**Background**

Florists, rose growers and keen gardeners cut flowers and thin live branches one-handed for hours at a time. They need light pruning shears that reach single buds and leave a clean wound. A small hand-tool forge will make them, 10,000 pairs a year, for a range sold as free of plastics.

**Goals**

- Cut live stems up to 10 mm thick without crushing the part left on the plant.
- Reach between crowded buds: the closed jaws are at most 12 mm across, 10 mm behind the tip.
- Open by themselves. Closing them empty takes at most 10 N, and the open handles span at most 100 mm, both measured 80 mm behind the pivot, where the squeeze centres.
- Lock shut for the pocket. The same hand works the lock with at most 10 N, and a knock can't free it.
- Give a warm grip that doesn't slip in a wet hand.
- Let the owner hone the edge, reset the play with ordinary tools and change the return spring without tools.

**Constraints**

- Shut, they fit an apron pocket 215 mm long, 60 mm wide and 20 mm deep.
- Mass is 200 g at most.
- The handles take 200 N, 80 mm behind the pivot, squeezed shut or forced apart when fully open, without a lasting bend.
- They work in sap and rain. Owners wipe and oil their tools after use.
- Works cost is at most €30 a pair.
- The forge's dies part on one flat plane only.
- One fitter assembles the whole output, which allows about ten minutes a pair.

**Design reasoning**

**A clean wound from a 200 N hand**

An anvil blade presses the stem against a flat bed and crushes it, so the shears have to be bypass shears: a convex blade slides past a hollow jaw, and one crossing point slices from root to tip.

The jaws open 40°. A 10 mm stem then fits with its centre 28 mm from the pivot, where 200 N at 80 mm gives 200 × 80 / 28 = 570 N. With 30° the stem would sit about 34 mm out and get only 470 N.

The tip is 60 mm from the pivot, and the handle ends lie about 130 mm behind it. The pocket would allow longer handles, but with the hand 20 mm further back the open span grows to about 104 mm, over the limit. At 80 mm it is 90 mm.

**Two forgings, each from jaw to handle**

A separate blade screwed to a handle could be replaced, but it needs another ground seat and more screws and fitting. The €30 aim decides against it. Each half is one drop forging in tool steel O1. The same aim rules out a dearer stainless grade, since the owners oil their tools anyway.

The dies part through the middle of the handle, with 7° of draft and rounded flanks. The shoulders are 8 mm thick. They are milled away around the pivot so that a 3 mm blade slides on a 5 mm land, and both handles stay in one plane.

Blade and jaw are hardened right through to 58 HRC, because their bevels are ground afterwards and would cut through a thin hard skin. Handles, thread and latch lug stay tough.

**Edges that touch only where they cross**

The blade's edge is an arc of 95 mm radius and the jaw's is a hollow arc of 140 mm. Fully shut, they overlap by about 7 mm at 25 mm from the pivot and by nearly 2 mm at the tip. The blade has a broad 17° bevel and a honed one of 23°, 0.6 mm wide, which a hand stone can renew.

Two flat faces would rub all over, and any bow would leave a gap that folds thin stems. So the jaw's inner face rises 0.15 mm toward the tip, and the blade's is hollowed 0.3 mm behind a 1.2 mm land. The halves spring slightly and press at the crossing point. The jaw's back stands about 0.7 mm outside the shut blade's edge and guards it.

**A pivot the owner can reset**

A rivet would be cheaper, but its play can't be reset. The bolt has a 6.46 mm journal in the blade's 6.5 mm bore. The journal runs on 0.8 mm into the counter half, so the full section and not the thread carries the shear: 570 + 200 = 770 N in a cut, or 23 MPa on 33 mm². Handles forced apart at the open stop load it with about 200 × 80 / 4 = 4,000 N, or 120 MPa.

The M6 × 0.75 thread screws into the counter half. Turning the bolt sets the side play, and a thin nut locks it. The thread starts 0.5 mm before the mouth of its hole, which leaves travel for taking up wear. The bolt is cold headed from 16MnCr5, case hardened, ground on the journal and nickel plated. Washer and nut are bought.

**Opening without a loose spring**

A conical strip spring between the handles is held only by pegs and can drop out when stretched. A wire spring with a coil and two legs can be anchored instead. Each flattened end stands in a 1 mm slot in its shoulder, with a barb behind the slot's lip. Pinching the legs frees it.

Wire of 1.7 mm in a coil 11.3 mm across would give only about 1.4 N at the hand near full opening, and sticky sap could stop the last few degrees. So the wire is 2 mm thick, with two and a half turns 14.8 mm across, and the spring is half as stiff again. The wider coil lengthens the working wire from 98 to 124 mm, so that the thicker wire is stressed about 7% less. Shut, that is about 1,080 MPa; wire of at least 1,760 MPa must be specified, which bears 70% of that without setting. Its ends are pressed flat nearer the middle of the shears, which leaves steel round their seats.

Wound 37° when shut, it presses with about 23 N: 0.646 rad × 162,000 N mm² / 124 mm of working length / 37 mm of leg. That is 23 × 19.3 = 440 N mm about the pivot, or 5.5 N at the hand.

**A lock that needs a squeeze**

A catch beside the pivot, 15 mm out, would hold 29 N against the spring. A hook at the handle ends, 124 mm out, holds 3.5 N, so it can be small and light to work.

Latched, the handles stand 0.55° off their stop. The spring moves the other handle's steel tip 1.2 mm outward, behind a 0.7 mm barb on the hook. A knock on the hook can't lift it past the barb; only a squeeze can. A leaf spring presses on the hook's heel and holds it either across the handles or parked backward.

The lever is stamped from 2 mm DC01 and case hardened, and the leaf is 0.8 mm spring strip. The lever turns on a cold-headed shoulder rivet. Two bought grooved pins hold the leaf.

**Grip without plastic**

Wooden scales of 3 mm would make the 10.4 mm deep handles over 16 mm deep and need rivet holes through them. Leather 1.2 mm thick makes them 12.8 mm and needs only glue. It is formed damp on a last and slit, so that the seam lies on the back, away from the palm.

**One fitter's sequence**

The ground halves are paired. The leaf is pinned into its groove, the lever laid behind the lug with its heel under the leaf, and the rivet set. The leather is glued on. The lands are greased and the cutting half laid on, then washer, bolt and nut follow and the play is set. The spring is pinched into its seats last.

**Check against the brief**

*Stem of 10 mm:* it fits, met. Cleanness and cutting force are to be tested.

*Slim jaws:* about 8 mm across of 12 mm allowed, met.

*Opening and closing force:* closing empty should take about 5.5 N for the spring and 1.3 N for the edges' friction, 6.8 N of the 10 N allowed, to be tested. Opening is the weak side. Near full opening the spring gives about 1.4 × 1.5 = 2.1 N at the hand, so sticky sap may still stop the last few degrees. Stiffer wire yet would tire the hand more. Its opening in sap is to be tested; if it sticks, the spring must be stiffened within the 3.2 N left for closing.

*Open span:* 90 mm between points 80 mm along each handle. Straight across it is 98 of 100 mm, met if the open stop is milled to within 0.05 mm.

*Lock:* an estimated 3 to 5 N at the hook, to be tested, as is its hold under knocks that squeeze the handles, when only the leaf holds it. Parked, the hook reaches 25 mm behind its rivet; if it snags, it must park along the handle instead.

*Grip in a wet hand:* to be tested.

*Free of plastics:* the pieces are steel, brass and leather; a glue without plastic is still to be chosen.

*Service:* honing and play are provided for, with 9 and 10 mm spanners, met. Changing the spring by hand is to be tested.

*Pocket:* 192 × 53 × 16 mm of 215 × 60 × 20 mm, met.

*Mass:* about 168 g by estimate, to be weighed.

*200 N squeezed:* the neck of the handle sees about 200 × 50 / 55 mm³ = 180 MPa. The shoulders meet about 15 mm behind the pivot with 1,070 N on some 45 mm². Both are low, as even annealed O1 yields only at about 350 MPa; to be confirmed by test.

*200 N forced apart:* the opening stop acts only about 4 mm from the pivot's centre, so it sees some 4 kN on a small flat. The cutting half is estimated to yield from about 220 N. The journal's 0.8 mm in the counter half would bear 4,000 / (0.8 × 6.46) = 770 MPa if the thread took no share. This margin is thin and to be tested. First the cutting half's weakest section and the thread's share must be worked out, and the journal run deeper if it bears too hard.

*Sap and rain:* the pivot is unsealed and the steel rusts if neglected. The design relies on the owner's oil, and under the leather on the glue to seal the steel; to be tested.

*Flat die parting:* met.

*Cost:* not costed yet, which must be done before release. One-piece halves, plain oiled steel and bought washer, nut and pins serve it.

*Ten minutes' assembly:* to be tested.

design.py (build123d, millimetres) builds the pieces and their assembly, and ends with product, the parts list, where each made piece names the folder of its shop programs. Its other words: bodies: what moves as one, the first standing still; joins: how the copies of a body hold; joints: a tree, each at 0 in the pose drawn; after: joints that move first; holds_by: the pair that keeps a setting, or hand, or load; flexible: thin and springy; stops: copies that meet at the end of a range; springs: their two ends; order: each copy with the way it comes from, and how far; show: about six seconds of the product at work; stands: false if it is held, hung or bolted down; set: formed after fitting; bends: pressed aside as the other moves; in_place: wound, tied or threaded where it sits; yearly: how many are made in a year; spec: the ratings, loads, sizes and flows of such a product.

FILE: design.py
"""Bypass pruning shears. The pivot is the z axis and the blades point to +x; in the halves, z = 0 is the parting of the dies."""
from functools import cache
from math import atan, cos, degrees, radians, sin, tan

from build123d import *


# Both halves
HALF = 4  # half the thickness at the shoulders
BLADE_T = 3
LAP = HALF - BLADE_T  # the plane in which the pivot lands slide
DRAFT = 7
OPENING = 40
LATCHED = 0.55  # latched, the halves stand so far off their closing stop; this squeeze frees the hook
NECK_X = -30  # where the shoulder becomes the handle
STOP_END, LAND_END = -11.2, -9  # the shoulders meet on y = 0, up to these x on the cutting and the counter half
FRONT_STEP, FRONT_STEP_ANGLE = 11, 145  # the counter half's step: distance and direction from the pivot
BACK_STEP = 9.75  # the cutting half's step; a flat on the counter half's land meets it when open
STEP_R, STOP_CHAMFER = 0.5, 0.6  # at the root of both steps, and on the flat that meets one
BACK_LAP = [(-BACK_STEP, 0), (-BACK_STEP, -20), (70, -20), (70, 20), (-25, 20), (-25, 0)]
FRONT_LAP = [Vector(p).rotate(Axis.Z, FRONT_STEP_ANGLE) for p in [(FRONT_STEP, -50), (FRONT_STEP, 20), (-60, 20), (-60, -50)]]

# Edges: arcs about a centre, bevelled from the heel onward
EDGE_CENTRE, EDGE_R, HEEL_ANGLE = (14.5, 83.7), 95, -92.7
BEVEL, HONE, HONE_W, HEEL_SLOPE = 17, 23, 0.6, 18
HONE_Z = LAP + HONE_W * tan(radians(HONE))
JAW_CENTRE, JAW_R, JAW_BEVEL = (22, 136.7), 140, 60
THROAT_ANGLE, THROAT_R = -93.4, 4  # the jaw's bevel runs out round the throat
JAW_TAPER = [(10, -5), (62, -1.5)]  # x and z along the jaw's back
EDGE_SWEEP = 34
SET, SET_FROM, TIP_X = 0.15, 15, 60  # the jaw's inner face rises toward the blade, so that the edges press where they cross
SET_SLOPE = SET / (TIP_X - SET_FROM)
HOLLOW_W, HOLLOW_DEPTH, HOLLOW_ANGLE, EDGE_LAND = 12, 0.3, -88, 1.2  # the blade's inner face is hollow behind a land at its edge
HOLLOW_R = EDGE_R - EDGE_LAND - HOLLOW_W / 2

# Forged outlines, as runs from corner to corner. A point is x, y on the rim and x, y where the flat face begins.
BOW = [(-33, -15.9, -33, -17.3), (-28, -15.6, -27.6, -17), (-23.5, -12.9, -22.2, -14.2), (-20.2, -7.6, -18.4, -8.2), (-18.7, 0.45, -16.8, 0.05)]
SHOULDER = [(-9, -12.1, -10.2, -10.2), (-14, -17.2, -15.6, -13.2), (-20, -21.4, -21, -15.5), (-27, -24.3, -27, -17.3), (-33, -25.1, -33, -18.2)]
WAIST = [(10.2, -12, 9.4, -10.3), (5, -10.3, 5, -8.6), (-1, -9.4, -1, -7.7)]
BLADE_RUNS = [
    [(STOP_END, 0.45, -11, 0.05)],
    [(-5.2, 9.1, -5.1, 7.7)],
    [(0.5, 9, 0.5, 7.4), (7.2, 10.9, 7.7, 9.3)],
    [(22, 7, 21.7, 5.7), (40, 3.8, 39.9, 2.7), (59.3, 2.3, 59.1, 1.7)],
    [(60.5, 1.2, 59.9, 1), (60.2, -0.2, 59.6, 0.1)],
    [(48, -5.9, 47.8, -5.4), (30, -10.7, 30, -10.2), WAIST[0]],
    [*WAIST[1:], (-5.5, -10.1, -6, -8.4), *SHOULDER]]
JAW_RUNS = [  # as seen from the back
    [(LAND_END, 0.45, -8.5, 0.05)],
    [(-7.4, 5.2, -6.9, 4.9), (-5, 9.8, -5.1, 8.3)],
    [(1, 9.4, 1, 7.9), (10.2, 11.9, 10.2, 10.7)],
    [(30, 10.75, 29.8, 9.6), (48, 5.95, 47.7, 5), (59.5, 0.7, 59, 0.3)],  # its back guards the shut blade's edge
    [(60.4, -0.8, 59.8, -0.7), (59.2, -2.2, 58.9, -1.5)],
    [(40, 1.5, 40.1, 2), (25, 2.7, 25, 3.2), (13, 2.4, 12.8, 2.9)],
    [(9.6, 0, 8.7, 0.5), (7, -5, 5.9, -4.2), (0.5, -8.7, 0.1, -7.2), (-5.5, -9.8, -6, -8.2), *SHOULDER]]

# Handles: x, inner y, outer y, and half the depth
HANDLE = [(-36, 15.7, 24.9, 4.25), (-43, 14.6, 23.4, 4.6), (-51, 13, 21.2, 4.9), (-59, 11.7, 19.7, 5.1), (-67, 10.7, 18.6, 5.2),
          (-75, 10.1, 17.9, 5.2), (-83, 9.8, 17.55, 5.2), (-91, 9.75, 17.6, 5.1), (-99, 10, 17.9, 4.9), (-107, 10.6, 18.4, 4.6)]
CATCH_TIP = [(-115, 11.8, 19.2, 4), (-120, 14.4, 19.6, 3.1), (-123.5, 16.8, 20.5, 2.2), (-125.8, 18.9, 21.2, 1.4), (-126.6, 20, 21.1, 0.6)]
CATCH_X, CATCH_TOE, CATCH_NOTCH = -124.8, -20.6, -19.6  # the tip's outside is stepped: its toe drops behind the hook's barb
LUG_TIP = [(-115, 11.5, 19.3, 4.1), (-120, 12.6, 19.7, 3.6), (-124, 13.5, 19.3, 3), (-127.8, 14.4, 17.4, 1.7), (-129.3, 15.3, 16.2, 0.6)]

# Leather
LEATHER = 1.2
GRIP_SECTION = [(0, 0), (0.03, 0.37), (0.08, 0.7), (0.18, 0.97), (0.32, 0.99), (0.5, 0.91), (0.63, 0.82), (0.88, 0.49), (1, 0)]  # shares of width and depth
GRIP_FRONT = [(-18, 11.5, 20.4, HALF), (-24, 14.4, 23.4, HALF), (NECK_X, 15.9, 24.9, HALF)]
GRIP_FRONT_CUT = [(-18.8, 24.5), (-20.6, 18.4), (-27.4, 17.3), (-29.5, 8)]
COUNTER_REAR_CUT = [(-116, 8.5), (-120, 13.8), (-124.4, 17.4), (-121, 23)]
CUTTING_REAR_CUT = [(-115.5, 8.5), (-118.6, 13.6), (-123.8, 18), (-116.6, 22.6)]  # it leaves bare steel under the hook
GRIP_CUT_R = 2.5
SEAM, SEAM_GAP = [(-14, 20.7), (-36, 20.2), (-59, 15.5), (-83, 13.5), (-107, 14.4), (-128, 19.2)], 0.2  # on the back, over solid steel
NOTCH_AT, NOTCH_L, NOTCH_H = (-110, 5, 0), 32, 20  # one grip lets the leaf and the lug out

# Pivot
BORE, JOURNAL_D, PILOT, COUNTERBORE = 6.5, 6.46, 0.8, 2.1  # the journal passes through the blade and on into the counter half
THREAD_D, PITCH, BOLT_L = 6, 0.75, 12.3  # M6 x 0.75
ROLL_D, RUN_OUT, HEAD_FILLET = 5.45, 0.8, 0.25
HEAD_D, HEAD_RIM, HEAD_H, HEAD_FLATS, FLATS_ANGLE = 12.5, 1.4, 3.6, 9, -30  # for a 9 mm spanner
WASHER_D, WASHER_BORE, WASHER_T = 13, 7, 0.5  # DIN 988
JOURNAL_L = WASHER_T + BLADE_T + PILOT
SIDE_PLAY = 0.01  # with the jaws open; set by the bolt and locked by the nut
NUT_FLATS, NUT_H = 10, 3  # the sizes of ISO 4035, with the fine thread

# Opening spring
WIRE, COIL_R, COIL_X = 2, 6.4, -56.3
COIL_TURNS, COIL_PITCH = 2.5, 2.15
LEG_SPLAY, LEG_R, LEG_BOW, LEG_END = 1.8, 230, 5.5, 18.4
SPRING_FREE = -37  # free, the coil is wound so many degrees less
COIL_ANGLE = 360 * COIL_TURNS - 2 * LEG_SPLAY
COIL_RISE = COIL_PITCH * COIL_ANGLE / 360
FLAT_L, FLAT_INNER, FLAT_OUTER = 5.9, 4.1, 6.4  # the flats are trimmed to these y
PRESSED_W, PRESSED_T, FLAT_BLEND = 2.2 * WIRE, 0.35 * WIRE, WIRE  # the flats as pressed
BARB_X = -17.7  # from here to its tip, the outer edge of each flat is left as a barb
FLAT_TRIM = [(-24, 0), (-24, FLAT_INNER), (-15, FLAT_INNER), (-15, 8), (BARB_X, 8), (BARB_X, FLAT_OUTER), (-24, FLAT_OUTER), (-24, 10), (-13, 10), (-13, 0)]
SEAT_LIP = Vector(-19.3, 6.3, -2.22)  # each flat rocks on the lip of its seat
FLAT_RISE = COIL_RISE / 2 + SEAT_LIP.Z  # the flats lie so much nearer the middle than the wire, to leave steel round the seats
SLOT_W, SLOT_L, SLOT_DEPTH, SLOT_SLANT = 1, 4, 3.6, 28  # a slot keeps the flat in its plane
SOCKET_D, SOCKET_DEPTH, SOCKET_SLANT = 2.2, 3.5, 60  # a slanted hole undercuts the lip for the barb

# Latch; lug and lever are drawn about the rivet
LATCH_AT = Vector(-123.4, 0.9)
PARKED, SWING = -86, -113  # the lever parks with its back under the leaf, and can be forced further
LUG_BACK, LUG_FRONT, LUG_ROOT = 0.3, 2.5, 10.3  # the lug's back is cut away for lever and leaf, up to this y; its root backs the leaf
LUG_RIM = [(1.2, 13.6), (-3.3, 8.2), (-5.4, 1.3), (-3.6, -2.3), (0.3, -3.8), (4.4, -1), (5.4, 3.6), (7.2, 7.8), (11.5, 11.8)]
LEVER_T, LEVER_PLAY, LEVER_HOLE = 2, 0.15, 4.2
LEVER_Z = LUG_BACK - LEVER_PLAY - LEVER_T
HEEL = [(-3.9, -2.2), (-4.2, 7.3), (3.4, 6.6), (4.4, 2), (3.8, -1.4)]  # the leaf snaps over its rear corner
LEVER_FRONT = [(2.3, -9.3), (0.4, -14.1), (-1.6, -17.7), (-3.25, -20.9)]
HOOK = [(-3.1, -22.7), (-0.7, -22.7), (-0.7, -22), (2.8, -22.8)]  # seat, barb and lead-in, in the handle's shadow
LEVER_BACK = [(0.8, -24.4), (-2, -25.1), (-5, -24.5), (-7.7, -21), (-6.2, -17), (-4.9, -12.7), (-4.2, -7.7)]
HEEL_R, NOSE_R, HOOK_R = 0.6, 0.3, 0.2
CRANK_AT, CRANK_SLANT, CRANK_FLAT = 11, -12, 2.1
CRANK_ANGLE, CRANK_R = 22, 1
RIVET_D, RIVET_HOLE, RIVET_SHOULDER = 3, 3.1, 4
RIVET_HEAD_D, RIVET_HEAD_H = 5.4, 1.6
RIVET_BACK_D, RIVET_BACK_H, RIVET_EDGE = 6.5, 1.3, 0.4
RIVET_STEP = LEVER_T + 2 * LEVER_PLAY
RIVET_GRIP = RIVET_STEP + LUG_FRONT - LUG_BACK
LEAF_T, LEAF_RUNS, LEAF_BENDS = 0.8, (17.5, 27, 13.3), (7, -5.5)
LEAF_W, LEAF_R = 5.5, 4
LEAF_ROOT, GROOVE, GROOVE_W = Vector(-71.5, 12.4), (-111, -69), 6  # in a groove in the handle, which the leather spans
LEAF_FREE = 10  # free, the first bend is so many degrees more
LEAF_NOTCH = (33, 40)  # from the root: it narrows to half, to pass behind the lug
PIN_D, PIN_L, PIN_HEAD_D, PIN_HEAD_H = 2, 5, 3.7, 1.4  # ISO 8746
PIN_AT, PIN_DEPTH, LEAF_HOLE = (2.5, 7), 6, 2.1  # from the leaf's root; drilled through, so that they can be punched out

TURN_OVER = Rot(180, 0, 0)
STANDING = (Align.CENTER, Align.CENTER, Align.MIN)


def flank(point, angle):
    """A point on the forged flank, which leaves the rim with draft and rounds over to the face at 75 degrees."""
    rim, face = Vector(point[:2]), Vector(point[2:])
    most = HALF * tan(radians(DRAFT))
    lean = Vector([max(-most, min(most, way)) for way in face - rim])
    up, over = sin(radians(angle)) / sin(radians(75)), (1 - cos(radians(angle))) / (1 - cos(radians(75)))
    return rim + (lean + Vector(0, 0, HALF)) * up + (face - rim - lean) * over


def forged_head(runs, stock):
    """One die's share of a head, from the neck forward."""
    levels = []
    for angle in (0, 25, 50, 75):
        with BuildLine() as outline:
            corner = flank(SHOULDER[-1], angle)
            for run in [BOW[:1], BOW[1:], *runs]:
                corner = Spline(corner, *[flank(point, angle) for point in run]) @ 1
        levels.append(Pos(0, 0, stock * corner.Z / HALF) * Face(outline.wire()))
    with BuildPart() as head:
        loft(levels)
        split(bisect_by=Plane.YZ.offset(NECK_X))
    return head.part


def forged_half(runs, tip, stock):
    """Head, with any grinding stock on its flats, and handle; the handle carries on the D section of the neck."""
    head = forged_head(runs, stock)
    neck = head.faces().sort_by(Axis.X)[0]
    box = neck.bounding_box()
    shape = Pos(-NECK_X, -box.max.Y) * neck
    sections = [Pos(x, -inner) * scale(shape, (1, (outer - inner) / box.size.Y, depth / (HALF + stock)), about=(0, 0, 0)).face()
                for x, inner, outer, depth in HANDLE + tip]
    with BuildPart() as half:
        add(head)
        loft([neck, *sections])
        mirror(about=Plane.XY)
    return half.part


@cache
def cutting_body(stock=0):
    return forged_half(BLADE_RUNS, CATCH_TIP, stock)


@cache
def counter_body(stock=0):
    half = forged_half(JAW_RUNS, LUG_TIP, stock)
    with BuildPart() as body:
        add(TURN_OVER * half)
        with BuildSketch(Plane.XZ):
            Polygon(JAW_TAPER[0], (JAW_TAPER[1][0], -2 * HALF), JAW_TAPER[1], align=None)
        extrude(amount=15, both=True, mode=Mode.SUBTRACT)
    return body.part


def lug():
    """The ear for the latch, as forged on the counter handle."""
    rim = Edge.make_spline([LATCH_AT + point for point in LUG_RIM])
    levels = []
    for z in (0, LUG_FRONT):
        side = Edge.make_spline([rim @ (k / 20) + (rim % (k / 20)).rotate(Axis.Z, 90) * z * tan(radians(DRAFT)) + (0, 0, z) for k in range(21)])
        levels.append(Face(side.close()))
    with BuildPart() as part:
        loft(levels)
        mirror(about=Plane.XY)
    return part.part


def bevel(centre, start, profile):
    """What the wheel takes off along a curved edge; the profile is in radius and height."""
    with BuildPart() as ground:
        with BuildSketch(Plane.XZ):
            Polygon(*profile, align=None)
        revolve(revolution_arc=EDGE_SWEEP)
    return Pos(centre) * Rot(0, 0, start) * ground.part


def blade_bevel():
    """One broad bevel with a sloping run-out at the heel, and a narrow honed bevel at the edge."""
    past, low, high = [(EDGE_R - HONE_W - run, HONE_Z + run * tan(radians(BEVEL))) for run in (-2, 0, 12)]
    with BuildPart() as run_out:
        with BuildSketch(Plane.XZ):
            Polygon(past, (EDGE_R + 2, 2 * HALF), high, align=None)
        revolve(axis=Axis(Plane.XZ * Edge.make_line(high, past)), revolution_arc=HEEL_SLOPE)
    ground = bevel(EDGE_CENTRE, HEEL_ANGLE, [(EDGE_R + 2, LAP - 2 * tan(radians(HONE))), (EDGE_R + 2, 2 * HALF), high, low])
    return ground + Pos(EDGE_CENTRE) * Rot(0, 0, HEEL_ANGLE) * run_out.part


def round_ended(section, centre, radius, start):
    """A symmetric section carried along an arc beside an edge, and turned about its own middle where it starts."""
    with BuildPart() as cut:
        revolve(Plane.XZ * Pos(radius, 0) * section, revolution_arc=EDGE_SWEEP)
        revolve(Plane.XZ * Pos(radius, 0) * split(section, Plane.YZ, Keep.BOTTOM, Mode.PRIVATE), Axis((radius, 0, 0), (0, 0, 1)), 180)
    return Pos(centre) * Rot(0, 0, start) * cut.part


def blade_hollow():
    with BuildSketch() as dish:
        with BuildLine():
            arc = ThreePointArc((-HOLLOW_W / 2, LAP), (0, LAP + HOLLOW_DEPTH), (HOLLOW_W / 2, LAP))
            Polyline(arc @ 1, (0, 0), arc @ 0)
        make_face()
    return round_ended(dish.sketch, EDGE_CENTRE, HOLLOW_R, HOLLOW_ANGLE)


def jaw_bevel():
    run = 1 / tan(radians(JAW_BEVEL))
    with BuildSketch() as wheel:
        with Locations((0, LAP - 6)):
            Trapezoid(2 * (THROAT_R + 6 * run), 7, JAW_BEVEL, align=(Align.CENTER, Align.MIN))
    return round_ended(wheel.sketch, JAW_CENTRE, JAW_R - THROAT_R, THROAT_ANGLE)


def seat_plane(slant):
    """At the lip of the counter half's spring seat: z points out of it on this slant, and x away from the lip."""
    out = Vector(-1, 0).rotate(Axis.Z, slant)
    return Plane(SEAT_LIP, x_dir=out.rotate(Axis.Z, 90), z_dir=out)


def spring_seat():
    with BuildPart() as seat:
        with BuildSketch(seat_plane(SLOT_SLANT).offset(-SLOT_DEPTH)):
            SlotOverall(SLOT_L, SLOT_W, align=(Align.MIN, Align.CENTER))
        extrude(amount=2 * SLOT_DEPTH)
        with Locations(seat_plane(SOCKET_SLANT) * Pos(SOCKET_D / 2, 0, -SOCKET_DEPTH)):
            Cylinder(SOCKET_D / 2, 8, align=STANDING)
            Cone(0, SOCKET_D / 2, 0.3 * SOCKET_D, align=(Align.CENTER, Align.CENTER, Align.MAX))
    return seat.part


def make_cutting_half():
    body, cuts = cutting_body(), [blade_bevel(), blade_hollow(), TURN_OVER * spring_seat()]
    with BuildPart() as half:
        add(body)
        with BuildSketch(Plane.XZ) as lap:
            with Locations((-BACK_STEP, LAP)):
                Rectangle(80, 2 * HALF, align=(Align.MIN, Align.MAX))
            fillet(lap.vertices().sort_by_distance((-BACK_STEP, LAP))[0], STEP_R)
        extrude(amount=20, mode=Mode.SUBTRACT)
        with Locations((NECK_X, 0, LAP)):  # the lap on the spine's side
            Box(100, 20, 2 * HALF, align=(Align.MIN, Align.MIN, Align.MAX), mode=Mode.SUBTRACT)
        with Locations((STOP_END, 0)):  # closing stop
            Box(10, 1, 3 * HALF, align=(Align.MAX, Align.MIN, Align.CENTER), mode=Mode.SUBTRACT)
        with Locations((CATCH_X - 3, CATCH_TOE), (CATCH_X + 3, CATCH_NOTCH)):  # catch
            Box(6, 2, HALF, align=(Align.CENTER, Align.MAX, Align.CENTER), mode=Mode.SUBTRACT)
        add(cuts, mode=Mode.SUBTRACT)
        Hole(BORE / 2)
    return half.part


def counter_lap():
    """What is cut from the counter half's front: all above the land, and above the jaw's set."""
    with BuildPart() as lap:
        with BuildSketch(Plane.XY.offset(LAP)):
            Polygon(*FRONT_LAP, align=None)
        extrude(amount=HALF)
        fillet(lap.edges().group_by(Axis.Z)[0].sort_by_distance((0, 0, 0))[0], STEP_R)
        with BuildSketch(Plane.XZ):
            Polygon((SET_FROM, LAP), (SET_FROM + 50, LAP), (SET_FROM + 50, LAP + 50 * SET_SLOPE), align=None)
        extrude(amount=15, both=True, mode=Mode.SUBTRACT)
    return lap.part


def make_counter_half():
    body, ear, cuts = counter_body(), lug(), [counter_lap(), jaw_bevel(), spring_seat()]
    with BuildPart() as half:
        add(body)
        add(ear)
        add(cuts, mode=Mode.SUBTRACT)
        with Locations((LAND_END, 0)):  # closing stop
            Box(12, 1, 3 * HALF, align=(Align.MAX, Align.MAX, Align.CENTER), mode=Mode.SUBTRACT)
        with BuildSketch(Plane.XZ.rotated((0, 0, OPENING))):  # opening stop
            with Locations((-BACK_STEP, LAP)):
                Polygon((-2, -6), (0, -6), (0, -STOP_CHAMFER), (2 * STOP_CHAMFER, STOP_CHAMFER), (-2, STOP_CHAMFER), align=None)
        extrude(amount=8, mode=Mode.SUBTRACT)
        with BuildSketch(Plane.XZ.offset(-LEAF_ROOT.Y)):  # groove for the leaf
            with Locations((GROOVE[0], 0)):
                SlotOverall(GROOVE[1] - GROOVE[0], GROOVE_W, align=(Align.MIN, Align.CENTER))
        extrude(amount=4, mode=Mode.SUBTRACT)
        with Locations(*[Plane(LEAF_ROOT - (at, 0), z_dir=(0, -1, 0)) for at in PIN_AT]):
            Hole(PIN_D / 2, PIN_DEPTH)
        with Locations((LATCH_AT.X, LUG_ROOT, LUG_BACK)):  # back of the lug
            Box(20, 15, HALF, align=(Align.CENTER, Align.MAX, Align.MAX), mode=Mode.SUBTRACT)
        with Locations((0, 0, LAP)):
            CounterBoreHole(THREAD_D / 2, BORE / 2, COUNTERBORE)
        with Locations(LATCH_AT):
            Hole(RIVET_HOLE / 2)
    return half.part


def grip_section(x, inner, outer, depth):
    """The outside of the leather at one row of a handle."""
    side = [(x, inner - LEATHER + across * (outer - inner + 2 * LEATHER), up * (depth + LEATHER)) for across, up in GRIP_SECTION]
    return Face(Wire([Edge.make_spline(side + [(x, y, -z) for x, y, z in side[-2:0:-1]], periodic=True)]))


def grip_scrap(rear_cut):
    """What is trimmed off both ends of a grip, joined round the outside."""
    with BuildSketch() as scrap:
        with BuildLine():
            front = FilletPolyline(GRIP_FRONT_CUT, radius=GRIP_CUT_R)
            rear = FilletPolyline(rear_cut, radius=GRIP_CUT_R)
            Polyline(front @ 1, (-10, 8), (-10, 40), (-135, 40), (-135, 8), rear @ 0)
            Polyline(rear @ 1, (-110, 30), (-20, 30), front @ 0)
        make_face()
    return scrap.sketch


def seam_gap():
    with BuildSketch() as gap:
        with BuildLine():
            Spline(SEAM)
        trace(line_width=SEAM_GAP)
    return gap.sketch


def grip(tip, steel, rear_cut, back):
    """Leather round a handle on the +y side, cut on the slant at both ends. Its edges butt on the back, which is +z or -z."""
    scrap, gap = grip_scrap(rear_cut), seam_gap()
    with BuildPart() as cover:
        loft([grip_section(*row) for row in GRIP_FRONT + HANDLE + tip[:-1]])
        extrude(scrap, amount=2 * HALF, both=True, mode=Mode.SUBTRACT)
        add(steel, mode=Mode.SUBTRACT)
        extrude(gap, amount=2 * HALF, dir=(0, 0, back), mode=Mode.SUBTRACT)
    return cover.part


def make_cutting_grip():
    return grip(CATCH_TIP, TURN_OVER * cutting_body(), CUTTING_REAR_CUT, 1)


def make_counter_grip():
    plain = grip(LUG_TIP, counter_body(), COUNTER_REAR_CUT, -1)
    with BuildPart() as cover:
        add(plain)
        with Locations(NOTCH_AT):
            Box(NOTCH_L, NOTCH_H, GROOVE_W, mode=Mode.SUBTRACT)
    return cover.part


def dome(diameter, height, z):
    """The arc of a domed head, from its rim at z to the axis."""
    return TangentArc((0, z + height), (diameter / 2, z), tangent=(1, 0), mode=Mode.PRIVATE)

def make_pivot_bolt():
    thread_top, tip = -JOURNAL_L - RUN_OUT, (THREAD_D - ROLL_D) / 2
    with BuildPart() as bolt:
        with BuildSketch(Plane.XZ):
            with BuildLine():
                add(dome(HEAD_D, HEAD_H - HEAD_RIM, HEAD_RIM))
                Polyline((HEAD_D / 2, HEAD_RIM), (HEAD_D / 2, 0), (JOURNAL_D / 2, 0), (JOURNAL_D / 2, -JOURNAL_L),
                         (ROLL_D / 2, -JOURNAL_L - RUN_OUT / 2), (ROLL_D / 2, thread_top), (THREAD_D / 2, thread_top),
                         (THREAD_D / 2, tip - BOLT_L), (ROLL_D / 2, -BOLT_L), (0, -BOLT_L), (0, HEAD_H))
            make_face()
            fillet(vertices().sort_by_distance((JOURNAL_D / 2, 0))[0], HEAD_FILLET)
        revolve()
        Box(2 * HEAD_D, HEAD_FLATS, 3 * BOLT_L, mode=Mode.INTERSECT)
    return bolt.part


def make_washer():
    with BuildPart() as washer:
        Cylinder(WASHER_D / 2, WASHER_T, align=STANDING)
        Hole(WASHER_BORE / 2)
    return washer.part

def make_lock_nut():
    with BuildPart() as nut:
        Cylinder(NUT_FLATS / 2 + 1, NUT_H, align=STANDING)
        chamfer(nut.edges().filter_by(GeomType.CIRCLE), 1.1)
        with BuildSketch():
            RegularPolygon(NUT_FLATS / 2, 6, major_radius=False)
        extrude(amount=NUT_H, mode=Mode.INTERSECT)
        Hole(THREAD_D / 2)
    return nut.part


def leg_line():
    """The centre line of the spring's +y leg, from the coil to its end."""
    with BuildLine() as line:
        bow = JernArc(Vector(0, COIL_R).rotate(Axis.Z, LEG_SPLAY), Vector(1, 0).rotate(Axis.Z, LEG_SPLAY), LEG_R, -LEG_BOW)
        Line(bow @ 1, bow @ 1 + (bow % 1) * LEG_END)
    return line.wire()


def make_opening_spring():
    line = leg_line()
    end = Plane(line @ 1, x_dir=(0, 0, 1), z_dir=-(line % 1))
    with BuildPart() as leg:
        with BuildSketch(Plane(line @ 0, x_dir=(0, 0, 1), z_dir=line % 0)):
            Circle(WIRE / 2)
        sweep(path=line.trim(0, 1 - (FLAT_L + FLAT_BLEND) / line.length))
        with BuildSketch(end.offset(FLAT_L + FLAT_BLEND)):
            Circle(WIRE / 2)
        with BuildSketch(end.offset(FLAT_L)) as flat:
            with Locations((FLAT_RISE, 0)):
                SlotOverall(PRESSED_W, PRESSED_T, rotation=90)
        loft()
        extrude(flat.sketch, amount=-FLAT_L)
        with BuildSketch(Pos(-COIL_X, 0)):
            Polygon(*FLAT_TRIM, align=None)
        extrude(amount=WIRE, both=True, mode=Mode.SUBTRACT)
    coil = Helix(COIL_PITCH, COIL_RISE, COIL_R, center=(0, 0, -COIL_RISE / 2)).rotate(Axis.Z, 90 + LEG_SPLAY)
    with BuildPart() as spring:
        with BuildSketch(Plane(coil @ 0, x_dir=(0, 0, 1), z_dir=line % 0)):
            Circle(WIRE / 2)
        sweep(path=coil, is_frenet=True)
        lower = Pos(0, 0, -COIL_RISE / 2) * leg.part
        add([lower, TURN_OVER * lower])
    return spring.part


def bent_strip(runs, bends, radius, thickness):
    """A strip seen on edge: straight runs with bends between them, its centre line leaving the origin along +x."""
    with BuildSketch() as strip:
        with BuildLine():
            last = Line((0, 0), (runs[0], 0))
            for bend, run in zip(bends, runs[1:]):
                arc = JernArc(last @ 1, last % 1, radius + thickness / 2, bend)
                last = Line(arc @ 1, arc @ 1 + (arc % 1) * run)
        trace(line_width=thickness)
    return strip.sketch


def lever_outline():
    with BuildSketch() as outline:
        with BuildLine():
            FilletPolyline(HEEL, radius=HEEL_R)
            Spline(HEEL[-1], *LEVER_FRONT)
            FilletPolyline(LEVER_FRONT[-1], *HOOK, radius=HOOK_R)
            Spline(HOOK[-1], *LEVER_BACK, HEEL[0])
        make_face()
        fillet(outline.vertices().sort_by_distance(HOOK[-1])[0], NOSE_R)
    return outline.sketch


def make_latch_lever():
    outline = lever_outline()
    side = bent_strip((2 * CRANK_AT, CRANK_FLAT, 15), (CRANK_ANGLE, -CRANK_ANGLE), CRANK_R, LEVER_T)
    along = Vector(0, -1).rotate(Axis.Z, CRANK_SLANT)
    with BuildPart() as lever:
        extrude(outline, amount=2 * LEVER_T, both=True)
        with BuildSketch(Plane(-CRANK_AT * along + (0, 0, LEVER_T / 2), x_dir=along, z_dir=along.cross(Vector(0, 0, 1)))):
            add(side)
        extrude(amount=10, both=True, mode=Mode.INTERSECT)
        Hole(LEVER_HOLE / 2)
    return lever.part


def make_latch_rivet():
    """As set: the shank has swelled into the lug's hole, and the tail is spread to a dome."""
    with BuildPart() as rivet:
        with BuildSketch(Plane.XZ):
            with BuildLine():
                add(dome(RIVET_HEAD_D, RIVET_HEAD_H, RIVET_GRIP))
                Polyline((RIVET_HEAD_D / 2, RIVET_GRIP), (RIVET_HOLE / 2, RIVET_GRIP), (RIVET_HOLE / 2, RIVET_STEP),
                         (RIVET_SHOULDER / 2, RIVET_STEP), (RIVET_SHOULDER / 2, 0), (RIVET_BACK_D / 2, 0),
                         (RIVET_BACK_D / 2, RIVET_EDGE - RIVET_BACK_H), (RIVET_BACK_D / 2 - RIVET_EDGE, -RIVET_BACK_H),
                         (0, -RIVET_BACK_H), (0, RIVET_GRIP + RIVET_HEAD_H))
            make_face()
        revolve()
    return rivet.part


def leaf_outline(length):
    """The leaf's corners: a wide root and a narrow tongue."""
    edge = LEAF_W / 2
    return [(0, -edge), (length, -edge), (length, 0), (LEAF_NOTCH[1], 0), (LEAF_NOTCH[0], edge), (0, edge)]


def make_latch_spring():
    side = bent_strip(LEAF_RUNS, LEAF_BENDS, LEAF_R, LEAF_T)
    with BuildPart() as leaf:
        extrude(side, amount=LEAF_W, both=True)
        with BuildSketch(Plane.XZ) as blank:
            Polygon(*leaf_outline(side.bounding_box().max.X), align=None)
            fillet(blank.vertices(), LEAF_T)
            with Locations(*[(at, 0) for at in PIN_AT]):
                Circle(LEAF_HOLE / 2, mode=Mode.SUBTRACT)
        extrude(amount=LEAF_W, both=True, mode=Mode.INTERSECT)
    return leaf.part


def make_drive_rivet():
    with BuildPart() as pin:
        with BuildSketch(Plane.XZ):
            with BuildLine():
                add(dome(PIN_HEAD_D, PIN_HEAD_H, 0))
                Polyline((PIN_HEAD_D / 2, 0), (PIN_D / 2, 0), (PIN_D / 2, -PIN_L), (0, -PIN_L), (0, PIN_HEAD_H))
            make_face()
        revolve()
    return pin.part


HEAD_Z = HALF + WASHER_T + SIDE_PLAY
HEIGHT = BOLT_L - HEAD_Z  # of the parting, with the bolt's tip on the floor
UP = Vector(0, 0, HEIGHT)
# Shut, the blade rides on the jaw's tip and on the back of the land. The halves spring by the set; drawn stiff, the blade tilts instead
RIDING = Pos(STOP_END, 0, LAP) * Rot(0, -degrees(atan(SET / (TIP_X - STOP_END))), 0) * Pos(-STOP_END, 0, -LAP)
BLADE = Location(UP, LATCHED) * RIDING
SHUT, WIDE = -LATCHED, OPENING - LATCHED

if __name__ == "__main__":
    assembly = Compound(children=[
        Pos(UP) * make_counter_half(),  # Counter half-1
        BLADE * make_cutting_half(),  # Cutting half-1
        Pos(UP) * make_counter_grip(),  # Counter grip-1
        BLADE * TURN_OVER * make_cutting_grip(),  # Cutting grip-1
        Pos(0, 0, HEIGHT + HEAD_Z - WASHER_T) * make_washer(),  # Washer-1
        Location((0, 0, HEIGHT + HEAD_Z), FLATS_ANGLE) * make_pivot_bolt(),  # Pivot bolt-1
        Pos(0, 0, HEIGHT - HALF - NUT_H) * make_lock_nut(),  # Lock nut-1
        Location(UP, LATCHED / 2) * Pos(COIL_X, 0) * make_opening_spring(),  # Opening spring-1
        Pos(UP + LATCH_AT + (0, 0, LEVER_Z)) * make_latch_lever(),  # Latch lever-1
        Pos(UP + LATCH_AT + (0, 0, LUG_BACK - RIVET_STEP)) * make_latch_rivet(),  # Latch rivet-1
        Location(UP + LEAF_ROOT - (0, LEAF_T / 2), (0, 0, 180)) * make_latch_spring(),  # Latch spring-1
        *[Location(UP + LEAF_ROOT - (at, LEAF_T), (90, 0, 0)) * make_drive_rivet() for at in PIN_AT],  # Drive rivet
    ])

product = {
    "name": "Bypass pruning shears with leather grips",
    "yearly": 10000,
    "pieces": {
        "Counter half": {"folder": "counter_half", "material": "tool steel O1", "finish": "polished steel",
                         "threads": [{"male": False, "d": THREAD_D, "pitch": PITCH, "from": [0, 0, LAP - COUNTERBORE], "to": [0, 0, -HALF]}]},
        "Cutting half": {"folder": "cutting_half", "material": "tool steel O1", "finish": "polished steel"},
        "Counter grip": {"folder": "counter_grip", "material": "leather", "finish": "#552a22 leather"},
        "Cutting grip": {"folder": "cutting_grip", "material": "leather", "finish": "#552a22 leather"},
        "Pivot bolt": {"folder": "pivot_bolt", "material": "case-hardening steel 16MnCr5", "finish": "nickel",
                       "threads": [{"male": True, "d": THREAD_D, "pitch": PITCH, "from": [0, 0, -JOURNAL_L - RUN_OUT], "to": [0, 0, -BOLT_L]}]},
        "Opening spring": {"folder": "opening_spring", "material": "spring steel", "finish": "blackened steel", "flexible": True},
        "Latch lever": {"folder": "latch_lever", "material": "steel DC01", "finish": "blackened steel"},
        "Latch rivet": {"folder": "latch_rivet", "material": "cold-heading steel C10C", "finish": "blackened steel", "set": True},
        "Latch spring": {"folder": "latch_spring", "material": "spring steel", "finish": "blackened steel", "flexible": True},
        "Washer": {"bought": "brass shim washer, DIN 988 size 7 x 13 x 0.5", "material": "brass C260", "finish": "brass"},
        "Lock nut": {"bought": "ISO4035 M6x0.75"},
        "Drive rivet": {"bought": "round-head grooved pin ISO 8746 2 x 5", "material": "steel", "finish": "blackened steel"}},
    "bodies": {"counter": ["Counter half-1"], "blade": ["Cutting half-1", "Cutting grip-1"], "hook": ["Latch lever-1"]},
    "joins": [["Counter grip-1", "Counter half-1", "glue"], ["Cutting grip-1", "Cutting half-1", "glue"],
              ["Latch rivet-1", "Counter half-1", "stake"],
              ["Drive rivet-1", "Counter half-1", "press"], ["Drive rivet-2", "Counter half-1", "press"]],  # they hold by raised grooves, drawn plain
    "joints": [
        {"name": "latch", "type": "hinge", "on": "counter", "moves": "hook", "at": UP + LATCH_AT, "axis": [0, 0, 1],
         "range": [SWING, 0], "after": {"open": SHUT}, "holds_by": ["Latch spring-1", "Latch lever-1"]},
        {"name": "open", "type": "hinge", "on": "counter", "moves": "blade", "at": UP, "axis": [0, 0, 1],
         "range": [SHUT, WIDE], "after": {"latch": PARKED}}],
    "stops": [{"joint": "open", "at": SHUT, "between": ["Cutting half-1", "Counter half-1"]},
              {"joint": "open", "at": WIDE, "between": ["Cutting half-1", "Counter half-1"]},
              {"joint": "latch", "at": 0, "between": ["Latch lever-1", "Cutting half-1"]},
              # The leaf gives one more millimetre there, until the root of the lug backs it
              {"joint": "latch", "at": SWING, "between": ["Latch lever-1", "Latch spring-1"]}],
    "bends": [["Latch spring-1", "Latch lever-1"]],
    "springs": [{"copy": "Opening spring-1", "from": ["counter", UP + SEAT_LIP], "to": ["blade", (BLADE * TURN_OVER * Pos(SEAT_LIP)).position]}],
    "order": [
        {"put": ["Counter half-1"]},
        {"put": ["Latch spring-1"], "from": [0, -1, 0], "travel": 30},
        {"put": ["Drive rivet-1", "Drive rivet-2"], "from": [0, -1, 0], "travel": 15},
        {"put": ["Latch lever-1"], "from": [0, -1, 0], "travel": 20},
        {"put": ["Latch rivet-1"], "from": [0, 0, -1], "travel": 15},
        # The leather is wrapped round each degreased handle and glued, its edges butting
        {"put": ["Counter grip-1"], "in_place": "wound"},
        {"group": "blade", "steps": [{"put": ["Cutting half-1"]}, {"put": ["Cutting grip-1"], "in_place": "wound"}]},
        {"put": ["@blade"], "from": [0, 0, 1], "travel": 20},
        {"put": ["Washer-1"], "from": [0, 0, 1], "travel": 10},
        {"put": ["Pivot bolt-1"], "from": [0, 0, 1], "travel": 20},
        {"put": ["Lock nut-1"], "from": [0, 0, -1], "travel": 10},
        {"put": ["Opening spring-1"], "path": [[-6, 0, 0], [0, 0, 20]]}],  # pinched together, so that the barbs pass the lips
    "show": [{"move": {"open": SHUT}, "seconds": 0.3}, {"move": {"latch": PARKED}, "seconds": 0.8},
             *2 * [{"move": {"open": WIDE}, "seconds": 1}, {"move": {"open": SHUT}, "seconds": 1}],
             {"move": {"latch": 0}, "seconds": 0.8}, {"move": {"open": 0}, "seconds": 0.3}],
    "stands": False,  # held in the hand
    "spec": {"size": [190, 52, None], "grams": 168, "loads": [{"joint": "open", "newtons": 200}]},
}
